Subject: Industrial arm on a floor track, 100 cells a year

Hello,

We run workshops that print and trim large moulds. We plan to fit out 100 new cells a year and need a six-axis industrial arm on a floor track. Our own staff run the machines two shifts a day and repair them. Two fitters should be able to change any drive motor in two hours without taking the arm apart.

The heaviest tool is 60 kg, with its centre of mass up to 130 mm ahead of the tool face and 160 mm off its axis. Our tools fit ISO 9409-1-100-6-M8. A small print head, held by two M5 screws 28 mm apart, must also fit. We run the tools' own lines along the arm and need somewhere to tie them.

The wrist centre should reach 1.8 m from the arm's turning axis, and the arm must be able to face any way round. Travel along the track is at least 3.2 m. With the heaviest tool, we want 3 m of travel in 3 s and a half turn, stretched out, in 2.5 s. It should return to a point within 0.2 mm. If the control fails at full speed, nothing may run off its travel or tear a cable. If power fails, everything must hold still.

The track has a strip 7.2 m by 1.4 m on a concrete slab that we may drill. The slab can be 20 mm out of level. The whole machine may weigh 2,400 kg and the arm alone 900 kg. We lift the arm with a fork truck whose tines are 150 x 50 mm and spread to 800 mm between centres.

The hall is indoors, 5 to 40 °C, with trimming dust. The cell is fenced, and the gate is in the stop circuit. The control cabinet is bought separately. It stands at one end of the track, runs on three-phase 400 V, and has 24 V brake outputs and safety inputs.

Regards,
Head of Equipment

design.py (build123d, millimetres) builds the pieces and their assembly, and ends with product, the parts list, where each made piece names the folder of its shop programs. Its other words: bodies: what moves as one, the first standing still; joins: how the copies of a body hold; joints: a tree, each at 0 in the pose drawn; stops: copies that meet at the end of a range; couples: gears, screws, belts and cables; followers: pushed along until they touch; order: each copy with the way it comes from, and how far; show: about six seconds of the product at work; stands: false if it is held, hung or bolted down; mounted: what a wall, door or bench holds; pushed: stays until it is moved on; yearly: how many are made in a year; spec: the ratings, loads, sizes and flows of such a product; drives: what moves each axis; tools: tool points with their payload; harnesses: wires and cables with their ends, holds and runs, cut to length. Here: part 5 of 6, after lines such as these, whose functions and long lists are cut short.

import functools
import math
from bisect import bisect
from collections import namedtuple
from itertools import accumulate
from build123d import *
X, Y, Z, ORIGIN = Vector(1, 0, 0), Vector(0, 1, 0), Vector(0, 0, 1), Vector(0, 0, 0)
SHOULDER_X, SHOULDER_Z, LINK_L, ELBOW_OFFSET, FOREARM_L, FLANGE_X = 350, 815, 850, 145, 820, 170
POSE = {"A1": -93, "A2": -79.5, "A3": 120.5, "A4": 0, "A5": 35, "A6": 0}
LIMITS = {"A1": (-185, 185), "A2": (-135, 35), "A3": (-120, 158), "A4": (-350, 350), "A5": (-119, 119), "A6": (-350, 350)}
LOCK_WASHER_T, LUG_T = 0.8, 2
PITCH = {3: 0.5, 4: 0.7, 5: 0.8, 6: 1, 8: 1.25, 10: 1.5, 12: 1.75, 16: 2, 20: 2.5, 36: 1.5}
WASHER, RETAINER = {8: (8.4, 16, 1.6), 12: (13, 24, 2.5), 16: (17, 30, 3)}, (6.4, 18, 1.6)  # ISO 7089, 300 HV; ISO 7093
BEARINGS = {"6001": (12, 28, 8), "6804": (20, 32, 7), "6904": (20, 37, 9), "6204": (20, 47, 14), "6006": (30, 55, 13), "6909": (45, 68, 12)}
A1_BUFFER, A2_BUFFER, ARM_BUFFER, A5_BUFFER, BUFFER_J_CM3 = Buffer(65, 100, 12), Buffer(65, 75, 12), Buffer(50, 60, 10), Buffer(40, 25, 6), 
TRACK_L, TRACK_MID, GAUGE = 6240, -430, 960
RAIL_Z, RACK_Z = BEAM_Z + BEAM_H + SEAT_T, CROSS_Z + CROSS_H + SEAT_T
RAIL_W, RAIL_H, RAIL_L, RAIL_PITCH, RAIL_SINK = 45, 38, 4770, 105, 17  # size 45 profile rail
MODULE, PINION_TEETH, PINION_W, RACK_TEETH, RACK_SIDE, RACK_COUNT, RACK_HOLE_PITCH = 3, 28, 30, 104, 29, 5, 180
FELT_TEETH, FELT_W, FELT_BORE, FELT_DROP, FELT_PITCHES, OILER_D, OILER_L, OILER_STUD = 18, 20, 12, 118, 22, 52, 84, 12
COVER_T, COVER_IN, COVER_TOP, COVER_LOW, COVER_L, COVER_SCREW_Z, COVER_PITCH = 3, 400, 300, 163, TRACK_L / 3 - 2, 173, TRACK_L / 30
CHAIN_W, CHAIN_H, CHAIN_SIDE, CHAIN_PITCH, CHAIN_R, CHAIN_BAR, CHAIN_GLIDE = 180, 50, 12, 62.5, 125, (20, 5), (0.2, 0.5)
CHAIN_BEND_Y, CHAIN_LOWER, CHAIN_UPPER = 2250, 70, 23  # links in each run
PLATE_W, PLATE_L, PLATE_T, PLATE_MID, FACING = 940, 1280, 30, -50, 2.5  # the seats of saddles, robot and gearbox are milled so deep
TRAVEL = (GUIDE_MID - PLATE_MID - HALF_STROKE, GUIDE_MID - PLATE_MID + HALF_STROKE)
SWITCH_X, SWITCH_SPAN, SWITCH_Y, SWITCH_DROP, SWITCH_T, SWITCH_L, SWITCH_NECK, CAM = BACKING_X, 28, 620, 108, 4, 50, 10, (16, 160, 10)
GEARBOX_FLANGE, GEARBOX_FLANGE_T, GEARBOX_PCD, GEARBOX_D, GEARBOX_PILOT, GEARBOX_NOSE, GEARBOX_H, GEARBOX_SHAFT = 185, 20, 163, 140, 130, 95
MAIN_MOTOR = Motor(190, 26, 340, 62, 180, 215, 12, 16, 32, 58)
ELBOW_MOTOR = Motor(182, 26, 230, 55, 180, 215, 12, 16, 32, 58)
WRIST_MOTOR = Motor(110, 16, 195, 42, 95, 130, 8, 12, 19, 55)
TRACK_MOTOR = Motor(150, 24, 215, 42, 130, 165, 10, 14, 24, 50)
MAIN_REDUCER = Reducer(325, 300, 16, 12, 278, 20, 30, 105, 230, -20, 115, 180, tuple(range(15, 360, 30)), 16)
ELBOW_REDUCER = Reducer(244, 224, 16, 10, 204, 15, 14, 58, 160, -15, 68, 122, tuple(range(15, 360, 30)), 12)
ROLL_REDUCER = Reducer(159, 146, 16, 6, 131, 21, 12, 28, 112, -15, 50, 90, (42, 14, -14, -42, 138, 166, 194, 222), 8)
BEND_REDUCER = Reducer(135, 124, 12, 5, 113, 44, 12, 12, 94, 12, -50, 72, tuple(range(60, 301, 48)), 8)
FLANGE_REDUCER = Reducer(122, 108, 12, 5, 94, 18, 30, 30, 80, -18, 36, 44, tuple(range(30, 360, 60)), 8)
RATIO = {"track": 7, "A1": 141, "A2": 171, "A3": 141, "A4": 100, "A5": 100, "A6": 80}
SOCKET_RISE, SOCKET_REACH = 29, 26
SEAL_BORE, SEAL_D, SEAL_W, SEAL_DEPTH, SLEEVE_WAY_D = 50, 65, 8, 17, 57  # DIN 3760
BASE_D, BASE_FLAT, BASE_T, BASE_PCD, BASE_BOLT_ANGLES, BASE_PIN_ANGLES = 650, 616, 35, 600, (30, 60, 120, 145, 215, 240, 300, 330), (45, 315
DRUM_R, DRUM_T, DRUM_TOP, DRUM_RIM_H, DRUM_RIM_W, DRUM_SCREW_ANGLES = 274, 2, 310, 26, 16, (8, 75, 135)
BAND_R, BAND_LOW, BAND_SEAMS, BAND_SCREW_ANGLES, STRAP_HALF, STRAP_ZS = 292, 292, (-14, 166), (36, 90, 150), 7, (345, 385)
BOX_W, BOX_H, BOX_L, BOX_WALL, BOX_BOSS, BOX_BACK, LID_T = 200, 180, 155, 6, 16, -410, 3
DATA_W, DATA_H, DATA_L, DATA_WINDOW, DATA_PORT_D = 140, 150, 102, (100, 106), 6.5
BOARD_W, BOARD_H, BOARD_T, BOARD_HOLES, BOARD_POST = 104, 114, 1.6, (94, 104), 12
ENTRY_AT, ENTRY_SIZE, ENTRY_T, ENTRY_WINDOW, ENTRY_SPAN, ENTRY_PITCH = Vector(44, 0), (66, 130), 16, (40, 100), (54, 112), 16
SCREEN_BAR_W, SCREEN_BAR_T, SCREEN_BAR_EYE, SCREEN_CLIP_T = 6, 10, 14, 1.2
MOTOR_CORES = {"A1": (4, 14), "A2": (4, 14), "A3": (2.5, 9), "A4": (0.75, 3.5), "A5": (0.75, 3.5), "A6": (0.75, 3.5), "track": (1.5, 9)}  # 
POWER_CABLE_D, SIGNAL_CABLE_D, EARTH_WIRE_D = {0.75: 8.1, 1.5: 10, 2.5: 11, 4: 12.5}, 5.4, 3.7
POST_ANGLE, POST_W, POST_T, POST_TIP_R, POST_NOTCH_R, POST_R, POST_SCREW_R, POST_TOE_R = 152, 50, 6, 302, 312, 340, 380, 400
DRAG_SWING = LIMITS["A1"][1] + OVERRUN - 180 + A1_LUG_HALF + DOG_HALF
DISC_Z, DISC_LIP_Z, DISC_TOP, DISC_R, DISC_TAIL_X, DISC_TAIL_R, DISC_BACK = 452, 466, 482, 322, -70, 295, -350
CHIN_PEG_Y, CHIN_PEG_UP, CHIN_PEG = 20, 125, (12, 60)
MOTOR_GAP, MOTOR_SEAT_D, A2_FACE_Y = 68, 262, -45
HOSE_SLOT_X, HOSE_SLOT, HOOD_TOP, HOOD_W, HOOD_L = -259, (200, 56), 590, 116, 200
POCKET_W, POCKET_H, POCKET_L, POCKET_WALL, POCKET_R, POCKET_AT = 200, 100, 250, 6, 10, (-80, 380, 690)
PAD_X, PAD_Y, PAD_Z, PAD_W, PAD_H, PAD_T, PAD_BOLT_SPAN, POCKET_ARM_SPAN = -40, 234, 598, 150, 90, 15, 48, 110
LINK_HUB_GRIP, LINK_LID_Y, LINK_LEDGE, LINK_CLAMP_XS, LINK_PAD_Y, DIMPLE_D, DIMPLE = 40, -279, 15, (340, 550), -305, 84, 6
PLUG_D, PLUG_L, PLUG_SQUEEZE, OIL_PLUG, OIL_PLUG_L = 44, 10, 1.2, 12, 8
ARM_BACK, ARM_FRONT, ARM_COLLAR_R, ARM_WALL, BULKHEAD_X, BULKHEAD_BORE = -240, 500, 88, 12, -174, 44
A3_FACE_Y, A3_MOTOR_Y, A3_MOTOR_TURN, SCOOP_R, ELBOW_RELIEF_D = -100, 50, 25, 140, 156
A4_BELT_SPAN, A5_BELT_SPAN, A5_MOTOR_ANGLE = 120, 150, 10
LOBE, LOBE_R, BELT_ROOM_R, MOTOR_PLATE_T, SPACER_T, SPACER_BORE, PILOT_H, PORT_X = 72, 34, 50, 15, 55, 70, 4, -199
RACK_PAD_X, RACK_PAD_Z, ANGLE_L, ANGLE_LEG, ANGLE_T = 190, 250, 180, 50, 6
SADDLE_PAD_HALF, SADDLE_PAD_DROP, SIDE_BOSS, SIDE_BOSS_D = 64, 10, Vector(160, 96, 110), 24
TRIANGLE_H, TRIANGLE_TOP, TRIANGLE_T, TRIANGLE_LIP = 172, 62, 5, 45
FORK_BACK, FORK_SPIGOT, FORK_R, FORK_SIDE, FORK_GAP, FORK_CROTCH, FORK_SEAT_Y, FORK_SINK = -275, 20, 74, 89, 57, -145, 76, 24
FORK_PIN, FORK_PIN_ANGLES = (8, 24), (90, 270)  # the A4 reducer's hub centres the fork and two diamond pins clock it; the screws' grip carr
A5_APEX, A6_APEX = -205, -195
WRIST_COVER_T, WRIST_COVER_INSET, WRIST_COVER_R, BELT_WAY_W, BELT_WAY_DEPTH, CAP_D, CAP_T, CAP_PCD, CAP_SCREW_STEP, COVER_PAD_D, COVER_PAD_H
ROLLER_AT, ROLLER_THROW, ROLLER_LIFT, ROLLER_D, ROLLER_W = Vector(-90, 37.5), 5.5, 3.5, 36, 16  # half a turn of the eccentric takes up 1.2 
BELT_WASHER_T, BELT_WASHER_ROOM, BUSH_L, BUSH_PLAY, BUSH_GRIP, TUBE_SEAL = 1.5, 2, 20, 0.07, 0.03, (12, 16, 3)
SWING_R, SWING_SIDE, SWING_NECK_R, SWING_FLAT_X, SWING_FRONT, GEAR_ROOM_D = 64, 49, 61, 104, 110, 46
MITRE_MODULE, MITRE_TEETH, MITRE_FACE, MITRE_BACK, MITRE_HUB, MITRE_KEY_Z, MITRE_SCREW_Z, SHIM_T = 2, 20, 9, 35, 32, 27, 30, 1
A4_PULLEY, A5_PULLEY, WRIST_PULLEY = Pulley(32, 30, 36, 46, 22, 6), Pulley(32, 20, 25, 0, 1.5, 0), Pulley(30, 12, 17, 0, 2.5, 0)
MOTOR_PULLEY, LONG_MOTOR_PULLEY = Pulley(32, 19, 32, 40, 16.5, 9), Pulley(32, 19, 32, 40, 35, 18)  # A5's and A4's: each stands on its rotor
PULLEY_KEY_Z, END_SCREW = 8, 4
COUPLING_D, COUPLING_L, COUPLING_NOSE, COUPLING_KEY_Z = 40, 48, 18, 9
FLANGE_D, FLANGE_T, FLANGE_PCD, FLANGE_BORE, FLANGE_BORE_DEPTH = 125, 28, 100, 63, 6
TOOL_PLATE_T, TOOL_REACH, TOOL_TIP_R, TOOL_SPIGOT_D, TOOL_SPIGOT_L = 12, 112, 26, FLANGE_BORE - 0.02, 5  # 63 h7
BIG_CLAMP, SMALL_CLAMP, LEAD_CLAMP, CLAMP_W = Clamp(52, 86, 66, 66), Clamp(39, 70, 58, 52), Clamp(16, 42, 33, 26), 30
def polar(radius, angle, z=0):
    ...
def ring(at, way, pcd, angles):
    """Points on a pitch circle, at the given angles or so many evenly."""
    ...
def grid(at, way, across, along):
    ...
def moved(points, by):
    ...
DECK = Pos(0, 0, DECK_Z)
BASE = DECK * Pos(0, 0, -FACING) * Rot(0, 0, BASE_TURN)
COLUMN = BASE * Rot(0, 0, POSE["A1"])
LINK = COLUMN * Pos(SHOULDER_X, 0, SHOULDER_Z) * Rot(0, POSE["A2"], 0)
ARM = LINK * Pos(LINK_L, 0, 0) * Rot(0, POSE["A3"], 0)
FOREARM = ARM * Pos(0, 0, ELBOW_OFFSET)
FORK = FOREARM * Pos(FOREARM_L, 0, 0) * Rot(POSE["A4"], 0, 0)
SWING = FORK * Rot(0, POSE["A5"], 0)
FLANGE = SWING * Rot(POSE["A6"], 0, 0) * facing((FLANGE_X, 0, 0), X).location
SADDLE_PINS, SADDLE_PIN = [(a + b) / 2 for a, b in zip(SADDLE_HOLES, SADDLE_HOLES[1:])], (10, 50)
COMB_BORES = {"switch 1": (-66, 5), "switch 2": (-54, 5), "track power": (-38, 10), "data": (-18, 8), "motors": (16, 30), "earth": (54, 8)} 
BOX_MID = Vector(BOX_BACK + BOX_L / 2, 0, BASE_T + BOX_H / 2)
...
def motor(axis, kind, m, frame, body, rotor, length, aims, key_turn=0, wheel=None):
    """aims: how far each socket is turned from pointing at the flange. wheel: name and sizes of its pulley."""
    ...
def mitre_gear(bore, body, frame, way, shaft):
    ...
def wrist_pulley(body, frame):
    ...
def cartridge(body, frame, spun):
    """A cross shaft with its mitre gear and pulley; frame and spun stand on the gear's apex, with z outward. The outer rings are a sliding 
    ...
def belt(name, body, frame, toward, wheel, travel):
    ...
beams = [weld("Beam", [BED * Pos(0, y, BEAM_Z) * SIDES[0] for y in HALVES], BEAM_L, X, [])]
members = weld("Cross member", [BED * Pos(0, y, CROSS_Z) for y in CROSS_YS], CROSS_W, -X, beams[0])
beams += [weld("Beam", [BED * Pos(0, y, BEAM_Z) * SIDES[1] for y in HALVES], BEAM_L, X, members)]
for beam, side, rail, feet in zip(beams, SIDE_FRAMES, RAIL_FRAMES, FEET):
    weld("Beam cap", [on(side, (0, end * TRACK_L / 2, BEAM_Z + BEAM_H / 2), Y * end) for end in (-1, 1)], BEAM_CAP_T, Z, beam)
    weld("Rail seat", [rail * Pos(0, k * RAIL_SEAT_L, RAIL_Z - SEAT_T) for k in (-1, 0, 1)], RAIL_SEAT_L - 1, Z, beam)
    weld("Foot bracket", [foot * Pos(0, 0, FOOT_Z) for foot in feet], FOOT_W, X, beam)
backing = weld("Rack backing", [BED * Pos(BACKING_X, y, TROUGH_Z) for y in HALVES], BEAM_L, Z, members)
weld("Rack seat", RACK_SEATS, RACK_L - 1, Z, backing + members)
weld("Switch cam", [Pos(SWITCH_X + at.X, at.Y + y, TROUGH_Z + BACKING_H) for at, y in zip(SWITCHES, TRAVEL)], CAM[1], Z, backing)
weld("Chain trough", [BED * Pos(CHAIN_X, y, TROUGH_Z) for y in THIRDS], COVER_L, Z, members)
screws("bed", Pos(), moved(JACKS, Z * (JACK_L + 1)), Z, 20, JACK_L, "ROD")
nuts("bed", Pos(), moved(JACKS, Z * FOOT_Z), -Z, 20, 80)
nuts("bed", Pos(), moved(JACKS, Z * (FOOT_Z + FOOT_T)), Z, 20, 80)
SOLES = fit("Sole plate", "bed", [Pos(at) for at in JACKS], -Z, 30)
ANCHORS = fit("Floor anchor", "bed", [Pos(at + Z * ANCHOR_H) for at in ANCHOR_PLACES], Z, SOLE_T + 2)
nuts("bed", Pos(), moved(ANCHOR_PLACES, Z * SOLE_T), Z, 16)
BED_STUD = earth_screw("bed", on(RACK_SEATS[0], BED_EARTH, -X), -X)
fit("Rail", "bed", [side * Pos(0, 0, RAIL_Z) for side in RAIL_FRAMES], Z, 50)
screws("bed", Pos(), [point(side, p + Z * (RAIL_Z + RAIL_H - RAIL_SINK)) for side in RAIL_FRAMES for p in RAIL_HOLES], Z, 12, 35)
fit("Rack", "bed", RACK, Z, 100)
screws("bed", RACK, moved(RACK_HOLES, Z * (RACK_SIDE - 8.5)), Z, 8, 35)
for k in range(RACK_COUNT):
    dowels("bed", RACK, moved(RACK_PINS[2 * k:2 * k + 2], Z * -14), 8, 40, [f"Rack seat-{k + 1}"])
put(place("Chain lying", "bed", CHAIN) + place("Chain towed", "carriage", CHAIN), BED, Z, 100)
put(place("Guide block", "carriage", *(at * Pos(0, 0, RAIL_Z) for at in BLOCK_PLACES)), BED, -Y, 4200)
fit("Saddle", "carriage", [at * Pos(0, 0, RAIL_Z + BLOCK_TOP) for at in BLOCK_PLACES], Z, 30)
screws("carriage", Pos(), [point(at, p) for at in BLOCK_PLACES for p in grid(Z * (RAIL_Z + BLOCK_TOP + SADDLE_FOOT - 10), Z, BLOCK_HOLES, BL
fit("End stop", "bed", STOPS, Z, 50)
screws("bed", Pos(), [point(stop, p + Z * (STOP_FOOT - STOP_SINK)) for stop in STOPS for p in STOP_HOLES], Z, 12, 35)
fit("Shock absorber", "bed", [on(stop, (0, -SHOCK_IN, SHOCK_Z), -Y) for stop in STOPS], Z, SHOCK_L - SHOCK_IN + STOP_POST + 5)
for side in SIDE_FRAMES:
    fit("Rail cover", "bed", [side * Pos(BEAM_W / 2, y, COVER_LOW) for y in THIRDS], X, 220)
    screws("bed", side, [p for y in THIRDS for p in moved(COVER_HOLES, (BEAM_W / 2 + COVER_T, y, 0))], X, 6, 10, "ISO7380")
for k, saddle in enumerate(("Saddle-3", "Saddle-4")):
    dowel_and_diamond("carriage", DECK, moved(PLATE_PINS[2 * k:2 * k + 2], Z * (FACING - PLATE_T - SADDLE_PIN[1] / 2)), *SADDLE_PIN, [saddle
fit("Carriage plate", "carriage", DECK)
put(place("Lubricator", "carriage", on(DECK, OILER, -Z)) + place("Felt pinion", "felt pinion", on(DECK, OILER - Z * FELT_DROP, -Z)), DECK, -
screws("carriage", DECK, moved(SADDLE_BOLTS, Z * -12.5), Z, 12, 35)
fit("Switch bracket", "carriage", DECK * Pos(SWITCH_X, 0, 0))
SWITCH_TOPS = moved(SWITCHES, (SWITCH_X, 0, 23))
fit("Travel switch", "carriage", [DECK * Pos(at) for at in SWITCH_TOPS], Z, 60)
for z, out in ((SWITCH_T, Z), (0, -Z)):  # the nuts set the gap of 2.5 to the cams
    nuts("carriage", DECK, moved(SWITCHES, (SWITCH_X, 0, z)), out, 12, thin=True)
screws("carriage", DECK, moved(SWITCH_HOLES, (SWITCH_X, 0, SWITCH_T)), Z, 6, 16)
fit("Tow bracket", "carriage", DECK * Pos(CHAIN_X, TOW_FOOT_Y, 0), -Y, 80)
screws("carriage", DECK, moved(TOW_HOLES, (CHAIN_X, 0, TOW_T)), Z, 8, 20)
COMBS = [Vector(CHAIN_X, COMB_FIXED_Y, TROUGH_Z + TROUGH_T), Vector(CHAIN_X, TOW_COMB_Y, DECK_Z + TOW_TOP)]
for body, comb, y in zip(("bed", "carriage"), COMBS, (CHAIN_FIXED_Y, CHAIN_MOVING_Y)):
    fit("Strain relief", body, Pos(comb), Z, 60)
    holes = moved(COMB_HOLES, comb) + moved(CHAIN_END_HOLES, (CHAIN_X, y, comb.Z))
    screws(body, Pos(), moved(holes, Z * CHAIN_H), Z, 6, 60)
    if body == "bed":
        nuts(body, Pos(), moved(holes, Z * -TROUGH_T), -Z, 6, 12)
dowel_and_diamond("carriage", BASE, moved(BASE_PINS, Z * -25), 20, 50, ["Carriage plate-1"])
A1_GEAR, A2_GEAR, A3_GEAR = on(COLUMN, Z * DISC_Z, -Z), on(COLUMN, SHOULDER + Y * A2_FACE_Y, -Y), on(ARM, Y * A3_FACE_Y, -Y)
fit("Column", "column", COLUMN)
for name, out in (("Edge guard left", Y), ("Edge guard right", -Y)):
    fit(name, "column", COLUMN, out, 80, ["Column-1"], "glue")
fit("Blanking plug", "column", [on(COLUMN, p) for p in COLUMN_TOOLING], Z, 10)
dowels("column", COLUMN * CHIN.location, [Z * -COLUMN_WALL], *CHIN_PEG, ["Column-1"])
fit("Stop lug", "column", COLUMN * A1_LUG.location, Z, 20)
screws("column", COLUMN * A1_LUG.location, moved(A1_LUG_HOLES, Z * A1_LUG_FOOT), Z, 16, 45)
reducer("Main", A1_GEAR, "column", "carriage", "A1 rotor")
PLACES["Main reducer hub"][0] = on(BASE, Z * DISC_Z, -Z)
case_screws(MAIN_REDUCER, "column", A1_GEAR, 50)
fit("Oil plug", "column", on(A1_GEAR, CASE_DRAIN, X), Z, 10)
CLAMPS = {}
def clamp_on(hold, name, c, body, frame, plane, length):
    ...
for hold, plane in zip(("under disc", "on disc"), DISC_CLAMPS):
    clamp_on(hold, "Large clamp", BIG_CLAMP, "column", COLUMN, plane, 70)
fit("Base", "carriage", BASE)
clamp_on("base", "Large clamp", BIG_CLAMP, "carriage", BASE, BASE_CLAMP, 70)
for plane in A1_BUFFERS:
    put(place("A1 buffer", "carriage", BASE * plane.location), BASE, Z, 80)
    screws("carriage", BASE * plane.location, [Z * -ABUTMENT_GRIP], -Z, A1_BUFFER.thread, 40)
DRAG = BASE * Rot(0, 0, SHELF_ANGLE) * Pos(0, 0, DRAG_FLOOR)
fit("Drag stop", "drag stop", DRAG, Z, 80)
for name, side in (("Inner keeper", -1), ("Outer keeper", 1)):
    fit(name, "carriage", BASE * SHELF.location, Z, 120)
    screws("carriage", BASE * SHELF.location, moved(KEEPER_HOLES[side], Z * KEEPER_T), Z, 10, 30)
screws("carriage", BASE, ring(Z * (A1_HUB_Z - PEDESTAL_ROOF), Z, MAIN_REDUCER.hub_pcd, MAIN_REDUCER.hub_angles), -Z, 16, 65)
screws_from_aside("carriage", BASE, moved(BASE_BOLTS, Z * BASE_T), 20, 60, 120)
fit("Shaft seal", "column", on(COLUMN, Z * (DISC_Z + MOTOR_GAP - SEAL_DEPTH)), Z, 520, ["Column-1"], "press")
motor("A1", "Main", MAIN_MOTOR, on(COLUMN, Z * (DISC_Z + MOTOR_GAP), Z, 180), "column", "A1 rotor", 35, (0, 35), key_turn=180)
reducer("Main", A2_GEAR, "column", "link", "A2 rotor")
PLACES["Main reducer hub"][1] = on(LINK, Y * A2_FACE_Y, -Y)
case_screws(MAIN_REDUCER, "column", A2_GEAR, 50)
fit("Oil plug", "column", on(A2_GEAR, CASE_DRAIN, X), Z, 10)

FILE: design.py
fit("Shaft seal", "column", on(COLUMN, SHOULDER + Y * (A2_FACE_Y + MOTOR_GAP - SEAL_DEPTH), Y), Z, 250, ["Column-1"], "press")
motor("A2", "Main", MAIN_MOTOR, on(COLUMN, SHOULDER + Y * (A2_FACE_Y + MOTOR_GAP), Y, -90), "column", "A2 rotor", 35, (-90, -90), key_turn=90)
for name, plane in zip(("left", "right"), PADS):
    out = plane.z_dir
    begin()
    foot = fit("Pocket foot", "column", COLUMN * plane.location)
    roots = [Plane(plane.from_local_coords((side * POCKET_ARM_SPAN / 2, 0, PAD_T)), x_dir=out, z_dir=out.cross(Z)).offset(-PAD_T / 2) for side in (-1, 1)]
    arms = fit("Pocket arm", "column", [COLUMN * root.location for root in roots], X, 30, foot, "weld")
    fit("Fork pocket", "column", COLUMN * Pos(POCKET_AT[0], out.Y * POCKET_AT[1], POCKET_AT[2]), Z, 30, arms, "weld")
    mount(f"{name} fork pocket", COLUMN, out, 300)
    screws("column", COLUMN * plane.location, moved(PAD_BOLTS, Z * PAD_T), Z, 16, 40, "ISO4017")

# ---- Link arm
buffers("A2 buffer", "column", COLUMN, A2_BUFFERS)
fit("Link arm", "link", LINK, -Y, 300)
link_hub_screws(*LINK_HUBS[0], 65)

# ---- Arm housing with the wrist, built on the bench
begin()
fit("Arm housing", "arm", ARM)
fit("Blanking plug", "arm", [on(ARM, p, -Y) for p in ELBOW_BLANKS], Z, 10)
reducer("Elbow", A3_GEAR, "arm", "link", "A3 rotor")
PLACES["Elbow reducer hub"][0] = on(LINK, (LINK_L, A3_FACE_Y, 0), -Y)
case_screws(ELBOW_REDUCER, "arm", A3_GEAR, 30)
buffers("Arm buffer", "arm", ARM, A3_BUFFERS)
A4_GEAR, SHAFTS = on(FOREARM, X * ROLL_X, X), on(FOREARM, ORIGIN, X)
begin()
A4_TUBE = fit("A4 shaft", "A4 shaft", SHAFTS * Pos(0, 0, A4_SHAFT.start))
circlip("A4 shaft", A4_SHAFT)
JOINS.append([bearing("6006", "A4 shaft", "arm", on(FOREARM, X * BULKHEAD_X, X), -Z, 40, ["Arm housing-1"])[0], A4_TUBE[0], "press"])
key("A4 shaft", SHAFTS, A4_SHAFT.keys[1], A4_SHAFT.d, A4_TUBE)
mount("A4 shaft", FOREARM, -X, 760)
fit("Retaining washer", "arm", [on(ARM, p, -X) for p in RETAINER_HOLES], Z, 70)
screws("arm", ARM, moved(RETAINER_HOLES, X * -RETAINER[2]), -X, 6, 12, "ISO7380")
begin()
reducer("Roll", A4_GEAR, "arm", "fork", "A4 shaft")
PLACES["Roll reducer hub"][0] = on(FORK, X * (ROLL_X - FOREARM_L), X, 90)
diamond_pins("fork", PLACES["Roll reducer hub"][0] * Pos(0, 0, ROLL_REDUCER.face - FORK_PIN[1] / 2), ring(ORIGIN, Z, ROLL_REDUCER.hub_pcd, FORK_PIN_ANGLES), *FORK_PIN, ["Roll reducer hub-1"], ORIGIN)
fit("Wrist collar", "arm", on(FOREARM, X * ARM_FRONT, X), -Z, 90)
mount("A4 reducer", A4_GEAR, Z, 60)
case_screws(ROLL_REDUCER, "arm", A4_GEAR, 45)
begin()
fit("Wrist fork", "fork", FORK)  # warmed to 80 C, its seats open by 0.03 or more, and take the bearings on their shafts with no force through the balls
begin()
A6_BAR = fit("A6 shaft", "A6 shaft", SHAFTS * Pos(0, 0, A6_SHAFT.start))
circlip("A6 shaft", A6_SHAFT)
mitre_gear(12, "A6 shaft", on(FORK, X * A6_APEX, X), Z, A6_BAR)
fit("Shim 12", "A6 shaft", on(FORK, X * (A6_APEX + MITRE_BACK), X), Z, 20)
JOINS.append([A6_BAR[0], bearing("6001", "A6 shaft", "fork", on(FORK, X * (A6_APEX + MITRE_BACK + SHIM_T), X), Z, 20, ["Wrist fork-1"])[0], "press"])
mount("A6 shaft", FORK, -X, 130)
begin()
A5_TUBE = fit("A5 shaft", "A5 shaft", SHAFTS * Pos(0, 0, A5_SHAFT.start))
for x, out in ((A5_SHAFT.start, -X), (A5_SHAFT.end, X)):
    fit("Steady bush 12", "A5 shaft", on(FOREARM, X * x - out * BUSH_DEPTH, out), Z, BUSH_DEPTH + 2, A5_TUBE, "press")
fit("Tube seal", "A5 shaft", SHAFTS * Pos(0, 0, A5_SHAFT.end - TUBE_SEAL[2]), Z, 5, A5_TUBE, "press")
JOINS.append([bearing("6804", "A5 shaft", "A4 shaft", SHAFTS * Pos(0, 0, STEADY_X), Z, 100)[0], A5_TUBE[0], "press"])
circlip("A5 shaft", A5_SHAFT, 1)
JOINS.append([bearing("6204", "A5 shaft", "fork", SHAFTS * Pos(0, 0, A5_BEARING_X), Z, 60, ["Wrist fork-1"])[0], A5_TUBE[0], "press"])
fit("Shim 20", "A5 shaft", on(FORK, X * (A5_APEX - MITRE_BACK), -X), -Z, 40)
mitre_gear(20, "A5 shaft", on(FORK, X * A5_APEX, -X), -Z, A5_TUBE)
mount("A5 shaft", FORK, -X, 900)
mount("fork and shafts", FORK, X, 850)
washered_screws("fork", FORK, FORK_SCREWS, X, 8, 100)  # 27 Nm gives 20 kN each: 146 MPa under the washers, and 1,080 Nm by friction
A5_GEAR, A6_GEAR, HALF_TOOTH = on(FORK, Y * FORK_SEAT_Y, Y), on(SWING, X * SWING_FRONT, X), 180 / MITRE_TEETH
begin()
fit("Swing body", "swing", SWING)
bearing("6909", "fork", "swing", on(SWING, Y * -SWING_SIDE, Y), -Z, 30, ["Swing body-1"])
begin()
reducer("Flange", A6_GEAR, "swing", "flange", "A6 input")
fit("Shim 12", "A6 input", on(SWING, X * MITRE_BACK, X), -Z, 30)
mitre_gear(12, "A6 input", on(SWING, ORIGIN, X), -Z, ["Flange reducer input-1"])
mount("A6 reducer", SWING, X, 120)
case_screws(FLANGE_REDUCER, "swing", A6_GEAR, 35)
buffers("A5 buffer", "swing", SWING, A5_BUFFERS)
mount("swing body", SWING, X, 200)
begin()
reducer("Bend", A5_GEAR, "fork", "swing", "A5 input")
PLACES["Bend reducer hub"][0] = on(SWING, Y * FORK_SEAT_Y, Y)
wrist_pulley("A5 input", on(FORK, ORIGIN, Y))
mount("A5 reducer", FORK, Y, 80)
case_screws(BEND_REDUCER, "fork", A5_GEAR, 20)
screws("swing", SWING, ring(Y * (FORK_SEAT_Y + BEND_REDUCER.back - 9), Y, BEND_REDUCER.hub_pcd, BEND_REDUCER.hub_angles), Y, 8, 70)
cartridge("A6 idler", on(FORK, ORIGIN, -Y), on(SWING, ORIGIN, -Y, HALF_TOOTH))  # its nose slides in the swing body's floating bearing
ROLLERS = {}
for axis, apex, out, driven in (("A5", A5_APEX, Y, "A5 input"), ("A6", A6_APEX, -Y, "A6 idler")):
    cartridge(f"{axis} cross", on(FORK, X * apex, out), on(FORK, X * apex, out, HALF_TOOTH))
    belt(f"{axis} wrist belt", "fork", on(FORK, X * apex + out * WRIST_PULLEY_Y, out), 0, WRIST_PULLEY, 20)
    cover = on(FORK, out * FORK_SIDE, out)
    for body, x in ((f"{axis} cross", apex), (driven, 0)):
        nose = on(FORK, X * x + out * (WRIST_PULLEY_Y + pulley_l(WRIST_PULLEY)), out)
        fit("Belt washer", body, nose, Z, 10)
        screws(body, nose, [Z * BELT_WASHER_T], Z, END_SCREW, 10, "ISO7380")
    ROLLERS[axis] = cover * Pos(ROLLER_AT + Y * ROLLER_THROW)
    begin()
    roller = fit("Belt roller", f"{axis} roller", ROLLERS[axis] * Pos(0, 0, ROLLER_LIFT - 1))
    rings = [bearing("6804", "fork", f"{axis} roller", ROLLERS[axis] * Pos(0, 0, ROLLER_LIFT + k * BEARINGS["6804"][2]), Z, 20, roller)[0] for k in (0, 1)]
    fit("Roller eccentric", "fork", ROLLERS[axis], -Z, 20, rings, "press")
    mount(f"{axis} roller", cover, Z, 20)
    screws("fork", cover, [ROLLER_AT + Z * ROLLER_H], Z, 5, 30, "ISO7380")
    fit("Wrist cover", "fork", cover, Z, 30)
    screws("fork", cover, moved(WRIST_COVER_HOLES, Z * (WRIST_COVER_T - 6)), Z, 5, 30)
    fit("Wrist cap", "fork", cover * Pos(0, 0, WRIST_COVER_T), Z, 10)
    for holes, length in ((CAP_HOLES[:-2], 12), (CAP_HOLES[-2:], 8)):
        screws("fork", cover, moved(holes, Z * (WRIST_COVER_T + CAP_T)), Z, 6, length)
for axis, x, wheel, tube, toward in (("A4", BULKHEAD_X, A4_PULLEY, A4_TUBE, 0), ("A5", A5_PULLEY_X, A5_PULLEY, A5_TUBE, 90 + A5_MOTOR_ANGLE)):
    seat_frame = on(FOREARM, X * x, -X)
    key(f"{axis} shaft", seat_frame, PULLEY_KEY_Z, wheel.bore, tube)
    by_way(seat_frame, X * 6, Z * 90)
    fit(f"{axis} pulley", f"{axis} shaft", seat_frame, Z, 90)
    if axis == "A4":
        set_screw("A4 shaft", seat_frame, wheel.screw_z, wheel.bore, 6)
        by_way(seat_frame, X * (A4_BELT_SPAN + LOBE))
        JOINS.append([bearing("6904", "A5 shaft", "A4 shaft", on(FOREARM, X * A5_PULLEY_X, X), -Z, 70)[0], A5_TUBE[0], "press"])
    else:
        circlip("A5 shaft", A5_SHAFT)
    belt(f"{axis} belt", "arm", seat_frame, toward, wheel, 80)
sleeve = on(FOREARM, X * COUPLING_X, -X)
key("A6 shaft", sleeve, COUPLING_KEY_Z, A6_SHAFT.d, A6_BAR)
by_way(sleeve, X * 6, Z * 30)
fit("Coupling", "A6 shaft", sleeve, Z, 60)
set_screw("A6 shaft", sleeve, COUPLING_KEY_Z, A6_SHAFT.d, 12)
MOTOR_FACE = on(FOREARM, X * MOTOR_FACE_X, X)
dowel_and_diamond("arm", on(FOREARM, X * ARM_BACK, -X), [Vector(p.X, -p.Y, -MOTOR_PLATE_PIN[1] / 2) for p in MOTOR_PLATE_PINS], *MOTOR_PLATE_PIN, ["Arm housing-1"])
fit("Motor plate", "arm", MOTOR_FACE, -Z, 60)
screws("arm", MOTOR_FACE, moved(MOTOR_PLATE_HOLES, Z * 8.5), -Z, 8, 20)
SPACER = on(FOREARM, X * MOTOR_FACE_X, -X)
fit("Motor spacer", "arm", SPACER, Z, 60)
for (at, out, reach), length in zip(JACK_BOLTS, (16, 45)):  # the heads bear on the motors' flanges
    screws("arm", SPACER, [at + out * (reach - WRIST_MOTOR.side / 2 - 4)], out, 6, length, "ISO4017")
motor("A4", "Wrist", WRIST_MOTOR, on(FOREARM, (MOTOR_FACE_X, A4_MOTOR.X, A4_MOTOR.Y), -X, -90), "arm", "A4 rotor", 25, (-75, -75), wheel=("Long motor pulley", LONG_MOTOR_PULLEY))
motor("A5", "Wrist", WRIST_MOTOR, on(FOREARM, (MOTOR_FACE_X, A5_MOTOR.X, A5_MOTOR.Y), -X, 180), "arm", "A5 rotor", 25, (50, 50), wheel=("Motor pulley", MOTOR_PULLEY))
motor("A6", "Wrist", WRIST_MOTOR, on(FOREARM, X * (MOTOR_FACE_X - SPACER_T), -X, 180), "arm", "A6 shaft", 80, (0, 45), key_turn=180)
fit("Shaft seal", "arm", on(ARM, Y * (A3_MOTOR_Y - SEAL_DEPTH), Y), Z, 250, ["Arm housing-1"], "press")
motor("A3", "Elbow", ELBOW_MOTOR, on(ARM, Y * A3_MOTOR_Y, Y, A3_MOTOR_TURN + 90), "arm", "A3 rotor", 35, (70, 70), key_turn=-A3_MOTOR_TURN - 90)
fit("Port plug", "arm", [on(ARM, at, out) for at, out in (*BELT_PORTS, (BELLY_PORT, Y))], Z, 20, ["Arm housing-1"], "press")
screws("arm", ARM, [SIDE_BOSS], Y, 6, 8)
fit("Tool flange", "flange", FLANGE, Z, 20)
screws("flange", FLANGE, ring(Z * (-FLANGE_BORE_DEPTH - 9), Z, FLANGE_REDUCER.hub_pcd, FLANGE_REDUCER.hub_angles), Z, 8, 20)
mount("arm", ARM, Y, 200)
link_hub_screws(*LINK_HUBS[1], 60)

# ---- Lids, brackets, clamps and the tool
for name, (x, r, _) in zip(("Shoulder lid", "Elbow lid"), LINK_HUBS):
    fit(name, "link", on(LINK, (x, LINK_LID_Y, 0), -Y), Z, 30)
    screws("link", LINK, ring((x, LINK_LID_Y - LID_T, 0), Y, lid_d(r) - 14, 4), -Y, 5, 12, "ISO7380")
for hold, plane in zip(("link low", "link high"), LINK_CLAMPS):
    clamp_on(hold, "Small clamp", SMALL_CLAMP, "link", LINK, plane, 65)
LINK_STUD = earth_screw("link", on(LINK, LINK_EARTH, -Y), -X)
for hold, plane in zip(("arm front", "arm back"), ARM_CLAMPS):
    clamp_on(hold, "Small clamp", SMALL_CLAMP, "arm", ARM, plane, 65)
clamp_on("lobe", "Lead clamp", LEAD_CLAMP, "arm", ARM, LOBE_CLAMP, 35)
for hold, plane in zip(("deck far", "deck near"), DECK_CLAMPS):
    clamp_on(hold, "Lead clamp", LEAD_CLAMP, "carriage", DECK, plane, 35)
for g in GAUGES.values():
    fit(f"Gauge cartridge {g.reach}", g.body, on(g.frame, g.at, g.out), Z, g.reach + 2)
for body, frame, at, out, _ in OIL_PORTS.values():
    fit("Oil plug", body, on(frame, at, out), Z, 200 if out == Y else 10)
ANGLE = ARM * Pos(RACK_PAD_X, 28, RACK_PAD_Z) * Rot(0, 0, 180)
fit("Bracket angle", "arm", ANGLE, Z, 20)
screws("arm", ANGLE, moved(ANGLE_HOLES, (0, 28, ANGLE_T)), Z, 8, 20)
fit("Triangle bracket", "arm", ANGLE * Pos(0, ANGLE_T + TRIANGLE_T, 0), Z, 60)
screws("arm", ANGLE, moved(TRIANGLE_HOLES, Y * (ANGLE_T + TRIANGLE_T)), Y, 6, 12)
diamond_pins("flange", FLANGE * Pos(0, 0, -14), [FLANGE_PIN], 8, 24, ["Tool flange-1"], ORIGIN)
begin()
fit("Tool plate", "flange", FLANGE)

fit("Print head", "flange", FLANGE * Pos(0, TOOL_REACH, TOOL_PLATE_T), Z, 20)
screws("flange", FLANGE, TOOL_HOLES, -Z, 5, 20)
mount("tool", FLANGE, Z, 30)
screws("flange", FLANGE, moved(FLANGE_HOLES, Z * TOOL_PLATE_T), Z, 8, 25)

# ---- Connector boxes
BOX = on(BASE, (BOX_BACK, 0, BOX_MID.Z), X)
PANEL = BOX * Pos(0, 0, -LID_T)
DATA = BOX * Plane((-BOX_W / 2, 0, BOX_L / 2), x_dir=Z, z_dir=-X).location
BOARD = on(DATA, Z * (DATA_L - BOARD_POST), -Z)
BACK = BOX * Pos(0, 0, BOX_L)
begin()
fit("Box back", "carriage", BACK)
ENTRY = BACK * Pos(ENTRY_AT) * Rot(180, 0, 0)
SCREEN_BAR = ENTRY * Pos(0, 0, ENTRY_T)
fit("Cable entry", "carriage", ENTRY, Z, 20)
screws("carriage", ENTRY, grid(Z * ENTRY_T, Z, *ENTRY_SPAN), Z, 4, 25)
nuts("carriage", ENTRY, grid(Z * -LID_T, Z, *ENTRY_SPAN), -Z, 4)
fit("Screen bar", "carriage", SCREEN_BAR, Z, 20)
SCREEN_STUD = earth_screw("carriage", SCREEN_BAR * Pos(SCREEN_BAR_HOLES[0] + Z * SCREEN_BAR_T), -X, 6, 20)
screws("carriage", SCREEN_BAR, [SCREEN_BAR_HOLES[1] + Z * SCREEN_BAR_T], Z, 6, 20)
fit("Junction box", "carriage", BOX, -Z, 30)
screws("carriage", BACK, box_corners(BOX_W, BOX_H, LID_T), Z, 5, 12, "ISO7380")
screws("carriage", BOX, BOX_SIDE_SCREWS, -X, 5, 8, "ISO7380")
mount("junction box", BOX, Y, 30)
screws("carriage", BASE, moved(BOX_FEET, Z * BOX_WALL), Z, 6, 16)
by_way(BOX, Y * 20, Z * -100)
begin()
fit("Connector panel", "carriage", PANEL)
fit("Motor inlet", "carriage", on(PANEL, INLET_AT, -Z), Z, 20)
screws("carriage", PANEL, grid(INLET_AT - Z * 4, Z, *INLET_HOLES), -Z, 4, 12)
nuts("carriage", PANEL, grid(INLET_AT + Z * LID_T, Z, *INLET_HOLES), Z, 4)
for name, at in PANEL_SOCKETS.items():
    fit(PANEL_PLUGS[name][0], "carriage", on(PANEL, at, -Z), Z, 30)
nuts("carriage", PANEL, moved(PANEL_SOCKETS.values(), Z * LID_T), Z, 16, thin=True)
PANEL_STUDS = [earth_stud("carriage", on(PANEL, at, -Z), LID_T, X) for at in EARTH_STUDS]
mount("connector panel", PANEL, -Z, 40)
screws("carriage", PANEL, box_corners(BOX_W, BOX_H), -Z, 5, 12, "ISO7380")
fit("Data box", "carriage", DATA, Z, 90)
begin()
fit("Data lid", "carriage", DATA * Pos(0, 0, DATA_L))
fit("Board post", "carriage", [on(DATA, p + Z * DATA_L, -Z) for p in BOARD_POSTS], Z, 10)
screws("carriage", DATA, moved(BOARD_POSTS, Z * (DATA_L + LID_T)), Z, 3, 8)
fit("Resolver board", "carriage", BOARD, Z, 20)
screws("carriage", BOARD, moved(BOARD_POSTS, Z * BOARD_T), Z, 3, 6)
mount("data lid", DATA, Z, 100)
screws("carriage", DATA, box_corners(DATA_W, DATA_H, DATA_L + LID_T), Z, 5, 110)
DECK_STUD = earth_screw("carriage", DECK * Pos(DECK_EARTH), X)

# ---- Covers over the A1 cable loop
for name, side in (("Drum left", 1), ("Drum right", -1)):
    fit(name, "carriage", BASE * Pos(0, 0, BASE_T))
    by_way(BASE, Z * 35, Y * side * 500)
    for angle in DRUM_SCREW_ANGLES:
        screws("carriage", BASE, [polar(DRUM_R + DRUM_T, side * angle, BASE_T + DRUM_RIM_H / 2)], polar(1, side * angle), 6, 10, "ISO7380")
BANDS = [COLUMN * Pos(0, 0, BAND_LOW) * Rot(0, 0, turn) for turn in BAND_SEAMS]
for k, band in enumerate(BANDS):
    if not k:
        begin()
    fit("Band", "column", band, Y, 400)
    if not k:
        fit("Band strap", "column", BANDS, -X, 20)
    for angle in (STRAP_HALF / 2, 180 - STRAP_HALF / 2):
        screws("column", band, [polar(BAND_R + DRUM_T, angle, z - BAND_LOW) for z in STRAP_ZS], polar(1, angle), 6, 8, "ISO7380")
    if not k:
        mount("band and straps", band, Y, 400)
    for angle in BAND_SCREW_ANGLES:
        screws("column", band, [polar(BAND_R + DRUM_T, angle, (DISC_Z + DISC_LIP_Z) / 2 - BAND_LOW)], polar(1, angle), 6, 10, "ISO7380")
POST = BASE * POST_FOOT.location
fit("Gauge post", "carriage", POST, X, 120)
dowels("carriage", POST, moved(POST_PINS, Z * (POST_T - 20)), 6, 20, ["Base-1"])
screws("carriage", POST, moved(POST_SCREWS, Z * POST_T), Z, 6, 16)
fit("Hose hood", "column", COLUMN * Pos(DISC_BACK, 0, DISC_LIP_Z), -X, 130)
screws("column", COLUMN, moved(HOOD_HOLES, X * -COVER_T), -X, 6, 10, "ISO7380")

# ---- Track drive
GEARBOX = DECK * Pos(DRIVE)
fit("Mesh bush", "carriage", DECK * Pos(MESH_BUSH), Z, 60)
begin()
put([c for part, body in (("case", "carriage"), ("output", "pinion"), ("input", "track rotor")) for c in place(f"Gearbox {part}", body, GEARBOX)], GEARBOX, Z, 0)
fit("Pinion", "pinion", GEARBOX * Pos(0, 0, PINION_Z), -Z, 40)
fit("Pinion washer", "pinion", on(GEARBOX, Z * PINION_Z, -Z), Z, 20)
screws("pinion", GEARBOX, [Z * (PINION_Z - PINION_WASHER[1])], -Z, 12, 30, "ISO4017")
mount("track gearbox", GEARBOX, Z, 220)
screws_from_aside("carriage", GEARBOX, ring(Z * GEARBOX_FLANGE_T, Z, GEARBOX_PCD, 8), 10, 35, 36)
motor("track", "Track", TRACK_MOTOR, on(GEARBOX, Z * GEARBOX_H, Z, 180), "carriage", "track rotor", 30, (45, 45), key_turn=180)

# ======== Motion
# The ranges are the controller's. A1, A2, A3 and A5 meet their buffers just beyond them; A4 and A6 carry no cable and have no stop.
AXES = [("A1", "carriage", "column", COLUMN, Z), ("A2", "column", "link", LINK, Y), ("A3", "link", "arm", ARM, Y),
        ("A4", "arm", "fork", FORK, X), ("A5", "fork", "swing", SWING, Y), ("A6", "swing", "flange", FLANGE, Z)]
SPINDLES = [("pinion", "carriage", GEARBOX, ORIGIN, Z), ("felt pinion", "carriage", DECK, OILER - Z * FELT_DROP, Z), ("track rotor", "carriage", GEARBOX, Z * GEARBOX_H, Z),
            ("A1 rotor", "column", COLUMN, Z * DISC_TOP, Z), ("A2 rotor", "column", COLUMN, SHOULDER, Y), ("A3 rotor", "arm", ARM, ORIGIN, Y),
            ("A4 shaft", "arm", FOREARM, ORIGIN, X), ("A4 rotor", "arm", MOTOR_FACE, A4_MOTOR, Z),
            ("A5 input", "fork", FORK, Y * FORK_SEAT_Y, Y), ("A5 cross", "fork", FORK, (A5_APEX, FORK_GAP, 0), Y), ("A5 shaft", "fork", FORK, X * FORK_BACK, X), ("A5 rotor", "arm", MOTOR_FACE, A5_MOTOR, Z),
            ("A6 input", "swing", SWING, X * SWING_FRONT, X), ("A6 idler", "swing", FORK, Y * -FORK_GAP, Y), ("A6 cross", "fork", FORK, (A6_APEX, -FORK_GAP, 0), Y), ("A6 shaft", "fork", FORK, X * FORK_CROTCH, X),
            *((f"{axis} roller", "fork", frame, Z * (ROLLER_LIFT + ROLLER_H) / 2, Z) for axis, frame in ROLLERS.items())]
JOINTS = [{"name": "track", "type": "slide", "on": "bed", "moves": "carriage", "at": [GAUGE / 2, PLATE_MID, RAIL_Z + RAIL_H], "axis": [0, 1, 0], "range": TRAVEL}]
JOINTS += [{"name": name, "type": "hinge", "on": fixed, "moves": moves, "at": point(frame), "axis": heading(frame, way), "range": [end - POSE[name] for end in LIMITS[name]]} for name, fixed, moves, frame, way in AXES]
JOINTS += [{"name": name, "type": "hinge", "on": fixed, "moves": name, "at": point(frame, at), "axis": heading(frame, way)} for name, fixed, frame, at, way in SPINDLES]
JOINTS += [{"name": "drag stop", "type": "hinge", "on": "carriage", "moves": "drag stop", "at": point(DRAG), "axis": [0, 0, 1], "range": [-DRAG_SWING, DRAG_SWING]}]
STOP_PAIRS = [("track", TRAVEL[1], "Saddle-2", "Shock absorber-1"), ("track", TRAVEL[0], "Saddle-1", "Shock absorber-2"),
              ("drag stop", -DRAG_SWING, "Drag stop-1", "A1 buffer-1"), ("drag stop", DRAG_SWING, "Drag stop-1", "A1 buffer-2")]


def couple(follows, drive, first, second, **how):
    return {"follows": follows, "drive": drive, "between": [first, second], **how}


# The A5 motor also turns with A4, and the A6 motor with A4 and A5; each train here follows its own axis only
COUPLES = [
    couple("pinion", "track", "Pinion-1", "Rack-1", ratio=-360 / (math.pi * MODULE * PINION_TEETH)),
    couple("felt pinion", "track", "Felt pinion-1", "Rack-1", ratio=-360 / (math.pi * MODULE * FELT_TEETH)),
    couple("track rotor", "pinion", "Gearbox input-1", "Gearbox output-1", ratio=RATIO["track"], unit=True),
    couple("A1 rotor", "A1", "Main reducer input-1", "Main reducer hub-1", ratio=-RATIO["A1"], unit=True),
    couple("A2 rotor", "A2", "Main reducer input-2", "Main reducer hub-2", ratio=RATIO["A2"], unit=True),
    couple("A3 rotor", "A3", "Elbow reducer input-1", "Elbow reducer hub-1", ratio=-RATIO["A3"], unit=True),
    couple("A4 shaft", "A4", "Roll reducer input-1", "Roll reducer hub-1", ratio=-RATIO["A4"], unit=True),
    couple("A4 rotor", "A4 shaft", "Long motor pulley-1", "A4 pulley-1", belt="A4 belt-1"),
    couple("A5 input", "A5", "Bend reducer input-1", "Bend reducer hub-1", ratio=-RATIO["A5"], unit=True),
    couple("A5 cross", "A5 input", "Wrist pulley-3", "Wrist pulley-1", belt="A5 wrist belt-1"),
    couple("A5 roller", "A5 cross", "Belt roller-1", "Wrist pulley-3", belt="A5 wrist belt-1", crossed=True),  # it runs on the belt's back
    couple("A5 shaft", "A5 cross", "Mitre gear 20-1", "Mitre gear 12-4", ratio=1),
    couple("A5 rotor", "A5 shaft", "Motor pulley-1", "A5 pulley-1", belt="A5 belt-1"),
    couple("A6 input", "A6", "Flange reducer input-1", "Flange reducer hub-1", ratio=-RATIO["A6"], unit=True),
    couple("A6 idler", "A6 input", "Mitre gear 12-3", "Mitre gear 12-2", ratio=1),
    couple("A6 cross", "A6 idler", "Wrist pulley-4", "Wrist pulley-2", belt="A6 wrist belt-1"),
    couple("A6 roller", "A6 cross", "Belt roller-2", "Wrist pulley-4", belt="A6 wrist belt-1", crossed=True),  # it runs on the belt's back
    couple("A6 shaft", "A6 cross", "Mitre gear 12-1", "Mitre gear 12-5", ratio=1),
]
# Rated: the motor's torque through its gearing, or the reducer's own rating where that is less.
DRIVES = [{"joint": joint, "by": [f"{kind} motor-{n}", f"{kind} rotor-{n}"], "rated": rated, "peak": peak, "speed": speed, "brake": True, **more} for joint, kind, n, rated, peak, speed, more in (
    ("track", "Track", 1, 2500, 7000, 1880, {}), ("A1", "Main", 1, 2900, 7000, 128, {}), ("A2", "Main", 2, 3600, 7800, 102, {}), ("A3", "Elbow", 1, 1600, 3900, 128, {}),
    ("A4", "Wrist", 1, 280, 560, 260, {}), ("A5", "Wrist", 2, 245, 560, 245, {"with": "A4"}), ("A6", "Wrist", 3, 180, 390, 322, {"with": "A4"}))]


# ======== Wiring. The controller stands in a cabinet of its own, whose cables come along the trough from the near end of the bed.
# Rails: 400 V three-phase from the cabinet's seven servo amplifiers, which limit the current (14 A, which is 25 Nm, for A1 and A2, 9 A for the track and A3, 3.5 A for A4, A5 and A6);
# 24 V from its brake outputs (1 A a brake); 24 V, 0.3 A for the resolver board (fuse F1) and the travel switches.
# Earth: a lug each on the bed, the connector panel, the carriage plate and the link arm, and a core to every motor.
# The arm's cores end on the earth frame of the Motor inlet, which makes first and bonds its housing.
# The arm cables' screens are clipped to the Screen bar, which is wired to that frame; the data and track cables' end on the shells of their metal plugs.
# The print head's leads and filament belong to its user's dress pack, and are left off
# Arm motors and brakes: six motor cables, Motor inlet, arm harness. Track motor and brake: a cable of their own.
# Resolvers and thermistors: J1 to J7 of the Resolver board, which answers over the data cable at J8.
# The travel switches go to the cabinet's safety inputs; they and the pendant's stop button cut the amplifiers and drop the brakes.
RESOLVER_AXES = [*LIMITS, "track"]
BOARD_SOCKETS = [*((x, y) for y in (45, -45) for x in (-8, 12, 32)), (-30, 45), (-38, 10)]
DATA_NETS = ["+24V", "GND", "TX+", "TX-", "RX+", "RX-"]
POWER_TAILS = [(148, 230), (140, 225), (136, 220), (140, 220), (145, 215), (150, 215)]  # free lengths inside the box and outside it
RESOLVER_TAILS = [(290, outside) for outside in (240, 235, 230, 230, 230, 230)]
COLOURS = ["white", "brown", "green", "yellow", "grey", "pink", "blue", "red"]  # DIN 47100


def resolver_nets(axis):
    return ["EXC", "GND", *(f"{axis}_{signal}".upper() for signal in ("SIN_P", "SIN_N", "COS_P", "COS_N", "TEMP")), "GND"]


def power_cable(axis, source, slot):
    """slot: which group of contacts, and which terminal of the earth frame, it has at its source."""
    mm2, amps = MOTOR_CORES[axis]
    live = [("U", 1, "black", amps), ("V", 2, "brown", amps), ("W", 6, "grey", amps), ("BRAKE+", 4, "red 0.75 mm2", 1), ("BRAKE-", 5, "blue 0.75 mm2", 1)]
    cores = [[f"{axis}_{name}".upper(), str(len(live) * slot + k + 1), str(pin), colour, load] for k, (name, pin, colour, load) in enumerate(live)]
    return {"kind": f"6x{mm2} screened robot cable", "d": POWER_CABLE_D[mm2], "from": source, "to": f"{axis} power", "cores": [*cores, ["PE", f"PE{slot + 1}", "3", "green-yellow", 0]]}


def signal_cable(nets, source, target):
    return {"kind": f"{len(nets)}x0.14 screened robot cable", "d": SIGNAL_CABLE_D, "from": source, "to": target, "cores": [[net, str(k + 1), str(k + 1), COLOURS[k], 0.3 if net == "+24V" else 0.05] for k, net in enumerate(nets)]}


def motor_ends(axis):
    return {f"{axis} {use}": {"on": copy, "by": plug, "at": point(frame, (SOCKET_REACH, 0, SOCKET_RISE)), "out": heading(frame, X), "keyed": "label and length"}
            for (copy, frame), use, plug in zip(SOCKETS[axis], ("power", "resolver"), ("M23 6", "M23 12"))}


def board_end(number):
    return {"board": "Resolver board-1", "ref": f"J{number}", "keyed": "label"}


def panel_end(name, inside=False):
    socket, plug = PANEL_PLUGS[name]
    return {"on": f"{socket}-1", "by": "mould" if inside else plug,
            "at": point(PANEL, PANEL_SOCKETS[name] + Z * (PANEL_SOCKET_L if inside else -PANEL_SOCKET_H)), "out": heading(PANEL, Z if inside else -Z)}


def breakout(frame, at, along):
    return {"at": point(frame, at), "along": heading(frame, along)}


def led(frame, *points):
    return [point(frame, p) for p in points]


def through_chain(bore, ends, runs, holds=(), **leads):
    """A harness from the cabinet, through the energy chain, to the carriage."""
    fixed, towed = (comb + Vector(COMB_BORES[bore][0], 0, CHAIN_H / 2) for comb in COMBS)
    loop = round(2 * CHAIN_BEND_Y - fixed.Y - towed.Y + math.pi * CHAIN_R)
    return {"name": bore.capitalize(), "ends": {"cabinet": {"by": "open", "at": list(fixed - Y * 140), "out": list(Y)}, **ends},
            "holds": {"fixed": {"by": "Strain relief-1", "at": list(fixed), "along": list(Y)}, "towed": {"by": "Strain relief-2", "at": list(towed), "along": list(Y)}, **{name: CLAMPS[name] for name in holds}},
            "runs": [["cabinet", 140, "fixed"], {"via": ["fixed", loop, *([at.X, CHAIN_BEND_Y, at.Z] for at in (fixed, towed)), "towed"], "chain": True}, *runs], **leads}


def inlet_end(across, up=0):
    """A group of contacts on the back of the motor inlet."""
    return {"on": "Connector panel-1", "drawn": "Motor inlet-1", "by": "heavy-duty", "amps": 16, "keyed": "numbered contacts", "at": point(PANEL, INLET_AT + Vector(across, up, INLET_BACK)), "out": heading(PANEL, Z)}


ARM_HARNESS = {
    "name": "Arm", "after": "@connector panel",
    "ends": {**{f"{axis} inlet": inlet_end((k - 2.5) * 13) for k, axis in enumerate(LIMITS)}, "earth inlet": inlet_end(0, 12),
             "link earth": LINK_STUD, **{f"{axis} input": board_end(k + 1) for k, axis in enumerate(LIMITS)}, **{name: end for axis in LIMITS for name, end in motor_ends(axis).items()}},
    "holds": {**{name: hold for name, hold in CLAMPS.items() if "deck" not in name},
              **{f"{name} entry": {"by": "Cable entry-1", **breakout(ENTRY, at + Z * ENTRY_T / 2, -Z)} for name, (at, _) in {**ENTRY_WAYS, "earth": EARTH_WAY}.items()},
              **{f"{name} screen": {"by": "Screen bar-1", **breakout(SCREEN_BAR, at + Z * SCREEN_BAR_T / 2, -Z)} for name, (at, _) in ENTRY_WAYS.items()},
              "bundle": breakout(BASE, polar(226, 122, 100), polar(1, 32)), "hood": breakout(COLUMN, (100, -215, 535), (0.3, 1, 0.2)), "elbow": breakout(ARM, (-190, -126, 200), -X)},
    "runs": [*([f"{axis} {end}", inside, f"{axis} {use} screen", (ENTRY_T + SCREEN_BAR_T) / 2, f"{axis} {use} entry", outside, "bundle"]
               for end, use, lengths in (("inlet", "power", POWER_TAILS), ("input", "resolver", RESOLVER_TAILS)) for axis, (inside, outside) in zip(LIMITS, lengths)),
             ["earth inlet", 145, "earth entry", 245, "bundle"], {"via": ["bundle", 88, "base"], "cover": "ties"},
             {"via": ["base", 1420, *led(BASE, *(polar(222, a, z) for a, z in ((60, 68), (20, 65), (-20, 68), (-60, 110), (-85, 240), (-60, 370), (-20, 415), (10, 420)))), "under disc"], "cover": "conduit 40"},
             {"via": ["under disc", 655, *led(COLUMN, (-225, 95, 425), (HOSE_SLOT_X, 0, 467), (-235, -95, 508), (-150, -220, 513)), "on disc"], "cover": "conduit 40"},
             ["on disc", 137, "hood"],
             ["hood", 510, *led(COLUMN, (105, -150, 550), (40, -130, 570), (-60, -135, 570), (-135, -70, 580), (-126, 0, 640)), "A1 power"],
             ["hood", 450, *led(COLUMN, (105, -150, 555), (40, -140, 590), (-70, -130, 620), (-112, -85, 700)), "A1 resolver"],
             ["hood", 900, *led(COLUMN, (118, -140, 548), (130, 0, 600), (102, 180, 650), (100, 260, 665), (115, 310, 760), (180, 280, 910)), "A2 power"],
             ["hood", 910, *led(COLUMN, (122, -140, 545), (140, 0, 595), (106, 180, 645), (100, 270, 655), (115, 335, 760), (180, 335, 900)), "A2 resolver"],
             {"via": ["on disc", 900, *led(COLUMN, (180, -330, 540), (330, -345, 700), (370, -340, 920)), "link low"], "cover": "conduit 29"},
             {"via": ["link low", 211, "link high"], "cover": "conduit 29"}, ["link low", 110, "link earth"],
             {"via": ["link high", 950, *led(LINK, (740, -340, -20), (850, -350, -160), (830, -300, -360), (810, -170, -410)), "arm front"], "cover": "conduit 29"},
             {"via": ["arm front", 326, "arm back"], "cover": "conduit 29"},
             ["arm back", 81, "elbow"],
             ["elbow", 410, *led(ARM, (-258, -118, 130), (-225, -112, 0), (-207, -90, -70)), "lobe"], ["lobe", 210, "A3 power"], ["lobe", 270, "A3 resolver"],
             ["elbow", 250, "A4 power"], ["elbow", 300, "A4 resolver"], ["elbow", 198, "A5 power"], ["elbow", 246, "A5 resolver"], ["elbow", 180, "A6 power"], ["elbow", 257, "A6 resolver"]],
    "wires": [["PE", "earth inlet.PE7", "link earth.1", "2.5 mm2 flex green-yellow"]],
    "cables": [cable for k, axis in enumerate(LIMITS) for cable in (power_cable(axis, f"{axis} inlet", k), signal_cable(resolver_nets(axis), f"{axis} input", f"{axis} resolver"))],
}
HARNESSES = [
    ARM_HARNESS,
    {"name": "Screen earth", "after": SCREEN_STUD["on"], "ends": {"inlet": inlet_end(-30, 12), "bar": SCREEN_STUD}, "runs": [["inlet", 190, "bar"]], "wires": [["PE", "inlet.PE8", "bar.1", "4 mm2 flex green-yellow"]]},
    *({"name": f"{name.capitalize()} lead", "after": "@connector panel", "ends": {"socket": panel_end(name, True), "board": board_end(number)}, "runs": [["socket", length, "board"]], "cables": [signal_cable(nets, "socket", "board")]}
      for name, number, nets, length in (("track resolver", 7, resolver_nets("track"), 162), ("data", 8, DATA_NETS, 194))),
    through_chain("motors", {"plug": {"on": "Motor inlet-1", "by": "heavy-duty", "amps": 16, "at": point(PANEL, INLET_AT - Z * INLET_H), "out": heading(PANEL, -Z)}}, [{"via": ["towed", 315, "plug"], "cover": "ties"}],
                  cables=[{**cable, "from": "cabinet", "to": "plug", "cores": [[net, pin, pin, colour, amps] for net, pin, _, colour, amps in cable["cores"]]} for cable in ARM_HARNESS["cables"][::2]]),
    through_chain("data", {"plug": panel_end("data")}, [["towed", 360, "plug"]], cables=[{**signal_cable(DATA_NETS, "cabinet", "plug"), "kind": "6x0.34 screened robot cable", "d": COMB_BORES["data"][1]}]),
    through_chain("track power", {**motor_ends("track"), "panel": panel_end("track resolver")},
                  [["towed", 605, *led(DECK, (20, 610, 85), (-200, 540, 25)), "deck far"], ["panel", 350, *led(DECK, (-140, 530, 70), (-260, 510, 30)), "deck far"], ["deck far", 700, *led(DECK, (-420, 120, 10)), "deck near"],
                   *(["deck near", length, *led(DECK, (-420, -400, 30), (-350, -560, 110)), f"track {use}"] for use, length in (("power", 575), ("resolver", 620)))], ("deck far", "deck near"),
                  cables=[power_cable("track", "cabinet", 0), signal_cable(resolver_nets("track"), "panel", "track resolver")]),
    through_chain("earth", {"stud": PANEL_STUDS[0]}, [["towed", 425, "stud"]], wires=[["PE", "cabinet.1", "stud.1", "16 mm2 flex green-yellow"]]),
    {"name": "Deck earth", "ends": {"stud": PANEL_STUDS[1], "deck": DECK_STUD},
     "runs": [["stud", 1470, *led(DECK, (250, 370, 30), (390, 100, 5), (380, -300, 5), (220, -620, 5)), "deck"]], "wires": [["PE", "stud.1", "deck.1", "16 mm2 flex green-yellow"]]},
    {"name": "Bed earth", "ends": {"cabinet": {"by": "open", "at": list(Vector(BED_STUD["at"]) + (-5, -130, 0)), "out": list(Y)}, "stud": BED_STUD},
     "runs": [["cabinet", 125, "stud"]], "wires": [["PE", "cabinet.1", "stud.1", "16 mm2 flex green-yellow"]]},
    *(through_chain(f"switch {k + 1}", {"switch": {"on": f"Travel switch-{k + 1}", "by": "mould", "at": point(DECK, at + Z * SWITCH_NECK), "out": list(Z)}}, [["towed", 365 - k * SWITCH_SPAN, *led(DECK, at + Z * 110), "switch"]],
                    cables=[{"kind": "3x0.34 robot cable", "d": COMB_BORES["switch 1"][1], "from": "cabinet", "to": "switch", "cores": [["+24V", "1", "1", "brown", 0.05], ["GND", "2", "2", "blue", 0.05], [f"LIMIT{k + 1}", "3", "3", "black", 0.02]]}])
      for k, at in enumerate(SWITCH_TOPS)),
]

def copies(name, part):
    """Every copy of a piece in its place. A bought unit lists its tapped holes."""
    taps = [f for f in part.features if f.kind == "tap"]
    if taps and "bought" in PIECES[name]:
        PIECES[name]["threads"] = [{"male": False, "d": f.size, "pitch": PITCH[f.size], "from": point(Pos(f.at)), "to": point(Pos(f.at), f.way * f.depth)} for f in taps]
    return [at * part for at in PLACES[name]]


if __name__ == "__main__":
    assembly = Compound(children=[
        *copies("Beam", make_beam()),  # Beam
        *copies("Cross member", make_cross_member()),  # Cross member
        *copies("Beam cap", make_beam_cap()),  # Beam cap
        *copies("Rail seat", make_rail_seat()),  # Rail seat
        *copies("Foot bracket", make_foot_bracket()),  # Foot bracket
        *copies("Rack backing", make_rack_backing()),  # Rack backing
        *copies("Rack seat", make_rack_seat()),  # Rack seat
        *copies("Switch cam", make_switch_cam()),  # Switch cam
        *copies("Chain trough", make_chain_trough()),  # Chain trough
        *copies("Jack stud M20x120", make_screw("ROD", 20, 120)),  # Jack stud M20x120
        *copies("Nut M20", make_nut(20)),  # Nut M20
        *copies("Sole plate", make_sole_plate()),  # Sole plate
        *copies("Floor anchor", make_floor_anchor()),  # Floor anchor
        *copies("Nut M16", make_nut(16)),  # Nut M16
        *copies("Lock washer M8", make_washer(8.4, 15, LOCK_WASHER_T)),  # Lock washer M8
        *copies("Screw M8x16", make_screw("ISO4762", 8, 16)),  # Screw M8x16
        *copies("Rail", make_rail()),  # Rail
        *copies("Screw M12x35", make_screw("ISO4762", 12, 35)),  # Screw M12x35
        *copies("Rack", make_rack()),  # Rack
        *copies("Screw M8x35", make_screw("ISO4762", 8, 35)),  # Screw M8x35
        *copies("Dowel 8x40", make_dowel(8, 40)),  # Dowel 8x40
        *copies("Chain lying", make_chain(False)),  # Chain lying
        *copies("Chain towed", make_chain(True)),  # Chain towed
        *copies("Guide block", make_guide_block()),  # Guide block
        *copies("Saddle", make_saddle()),  # Saddle
        *copies("Screw M10x25", make_screw("ISO4762", 10, 25)),  # Screw M10x25
        *copies("End stop", make_end_stop()),  # End stop
        *copies("Shock absorber", make_shock_absorber()),  # Shock absorber
        *copies("Rail cover", make_rail_cover()),  # Rail cover
        *copies("Button screw M6x10", make_screw("ISO7380", 6, 10)),  # Button screw M6x10
        *copies("Carriage plate", make_carriage_plate()),  # Carriage plate
        *copies("Lubricator", make_lubricator()),  # Lubricator
        *copies("Felt pinion", make_felt_pinion()),  # Felt pinion
        *copies("Dowel 10x50", make_dowel(*SADDLE_PIN)),  # Dowel 10x50
        *copies("Diamond pin 10x50", make_diamond_pin(*SADDLE_PIN)),  # Diamond pin 10x50
        *copies("Switch bracket", make_switch_bracket()),  # Switch bracket
        *copies("Travel switch", make_travel_switch()),  # Travel switch
        *copies("Thin nut M12", make_nut(12, True)),  # Thin nut M12
        *copies("Screw M6x16", make_screw("ISO4762", 6, 16)),  # Screw M6x16
        *copies("Tow bracket", make_tow_bracket()),  # Tow bracket
        *copies("Screw M8x20", make_screw("ISO4762", 8, 20)),  # Screw M8x20
        *copies("Strain relief", make_strain_relief()),  # Strain relief
        *copies("Screw M6x60", make_screw("ISO4762", 6, 60)),  # Screw M6x60
        *copies("Nut M6", make_nut(6)),  # Nut M6
        *copies("Dowel 20x50", make_dowel(20, 50)),  # Dowel 20x50
        *copies("Diamond pin 20x50", make_diamond_pin(20, 50)),  # Diamond pin 20x50
        *copies("Column", make_column()),  # Column
        *copies("Edge guard left", make_edge_guard(1)),  # Edge guard left
        *copies("Edge guard right", make_edge_guard(-1)),  # Edge guard right
        *copies("Blanking plug", make_plug(BLANK)),  # Blanking plug
        *copies("Dowel 12x60", make_dowel(*CHIN_PEG)),  # Dowel 12x60
        *copies("Stop lug", make_stop_lug()),  # Stop lug
        *copies("Screw M16x45", make_screw("ISO4762", 16, 45)),  # Screw M16x45
        *copies("Main reducer case", make_reducer_case(MAIN_REDUCER)),  # Main reducer case
        *copies("Main reducer hub", make_reducer_hub(MAIN_REDUCER)),  # Main reducer hub
        *copies("Main reducer input", make_reducer_input(MAIN_REDUCER, MOTOR_GAP)),  # Main reducer input
        *copies("Screw M12x50", make_screw("ISO4762", 12, 50)),  # Screw M12x50
        *copies("Oil plug", make_plug(OIL_PLUG)),  # Oil plug
        *copies("Large clamp", make_clamp(BIG_CLAMP)),  # Large clamp
        *copies("Screw M6x70", make_screw("ISO4762", 6, 70)),  # Screw M6x70
        *copies("Base", make_base()),  # Base
        *copies("A1 buffer", make_buffer(A1_BUFFER)),  # A1 buffer
        *copies("Screw M12x40", make_screw("ISO4762", 12, 40)),  # Screw M12x40
        *copies("Drag stop", make_drag_stop()),  # Drag stop
        *copies("Inner keeper", make_inner_keeper()),  # Inner keeper
        *copies("Outer keeper", make_outer_keeper()),  # Outer keeper
        *copies("Screw M16x65", make_screw("ISO4762", 16, 65)),  # Screw M16x65
        *copies("Screw M20x60", make_screw("ISO4762", 20, 60)),  # Screw M20x60
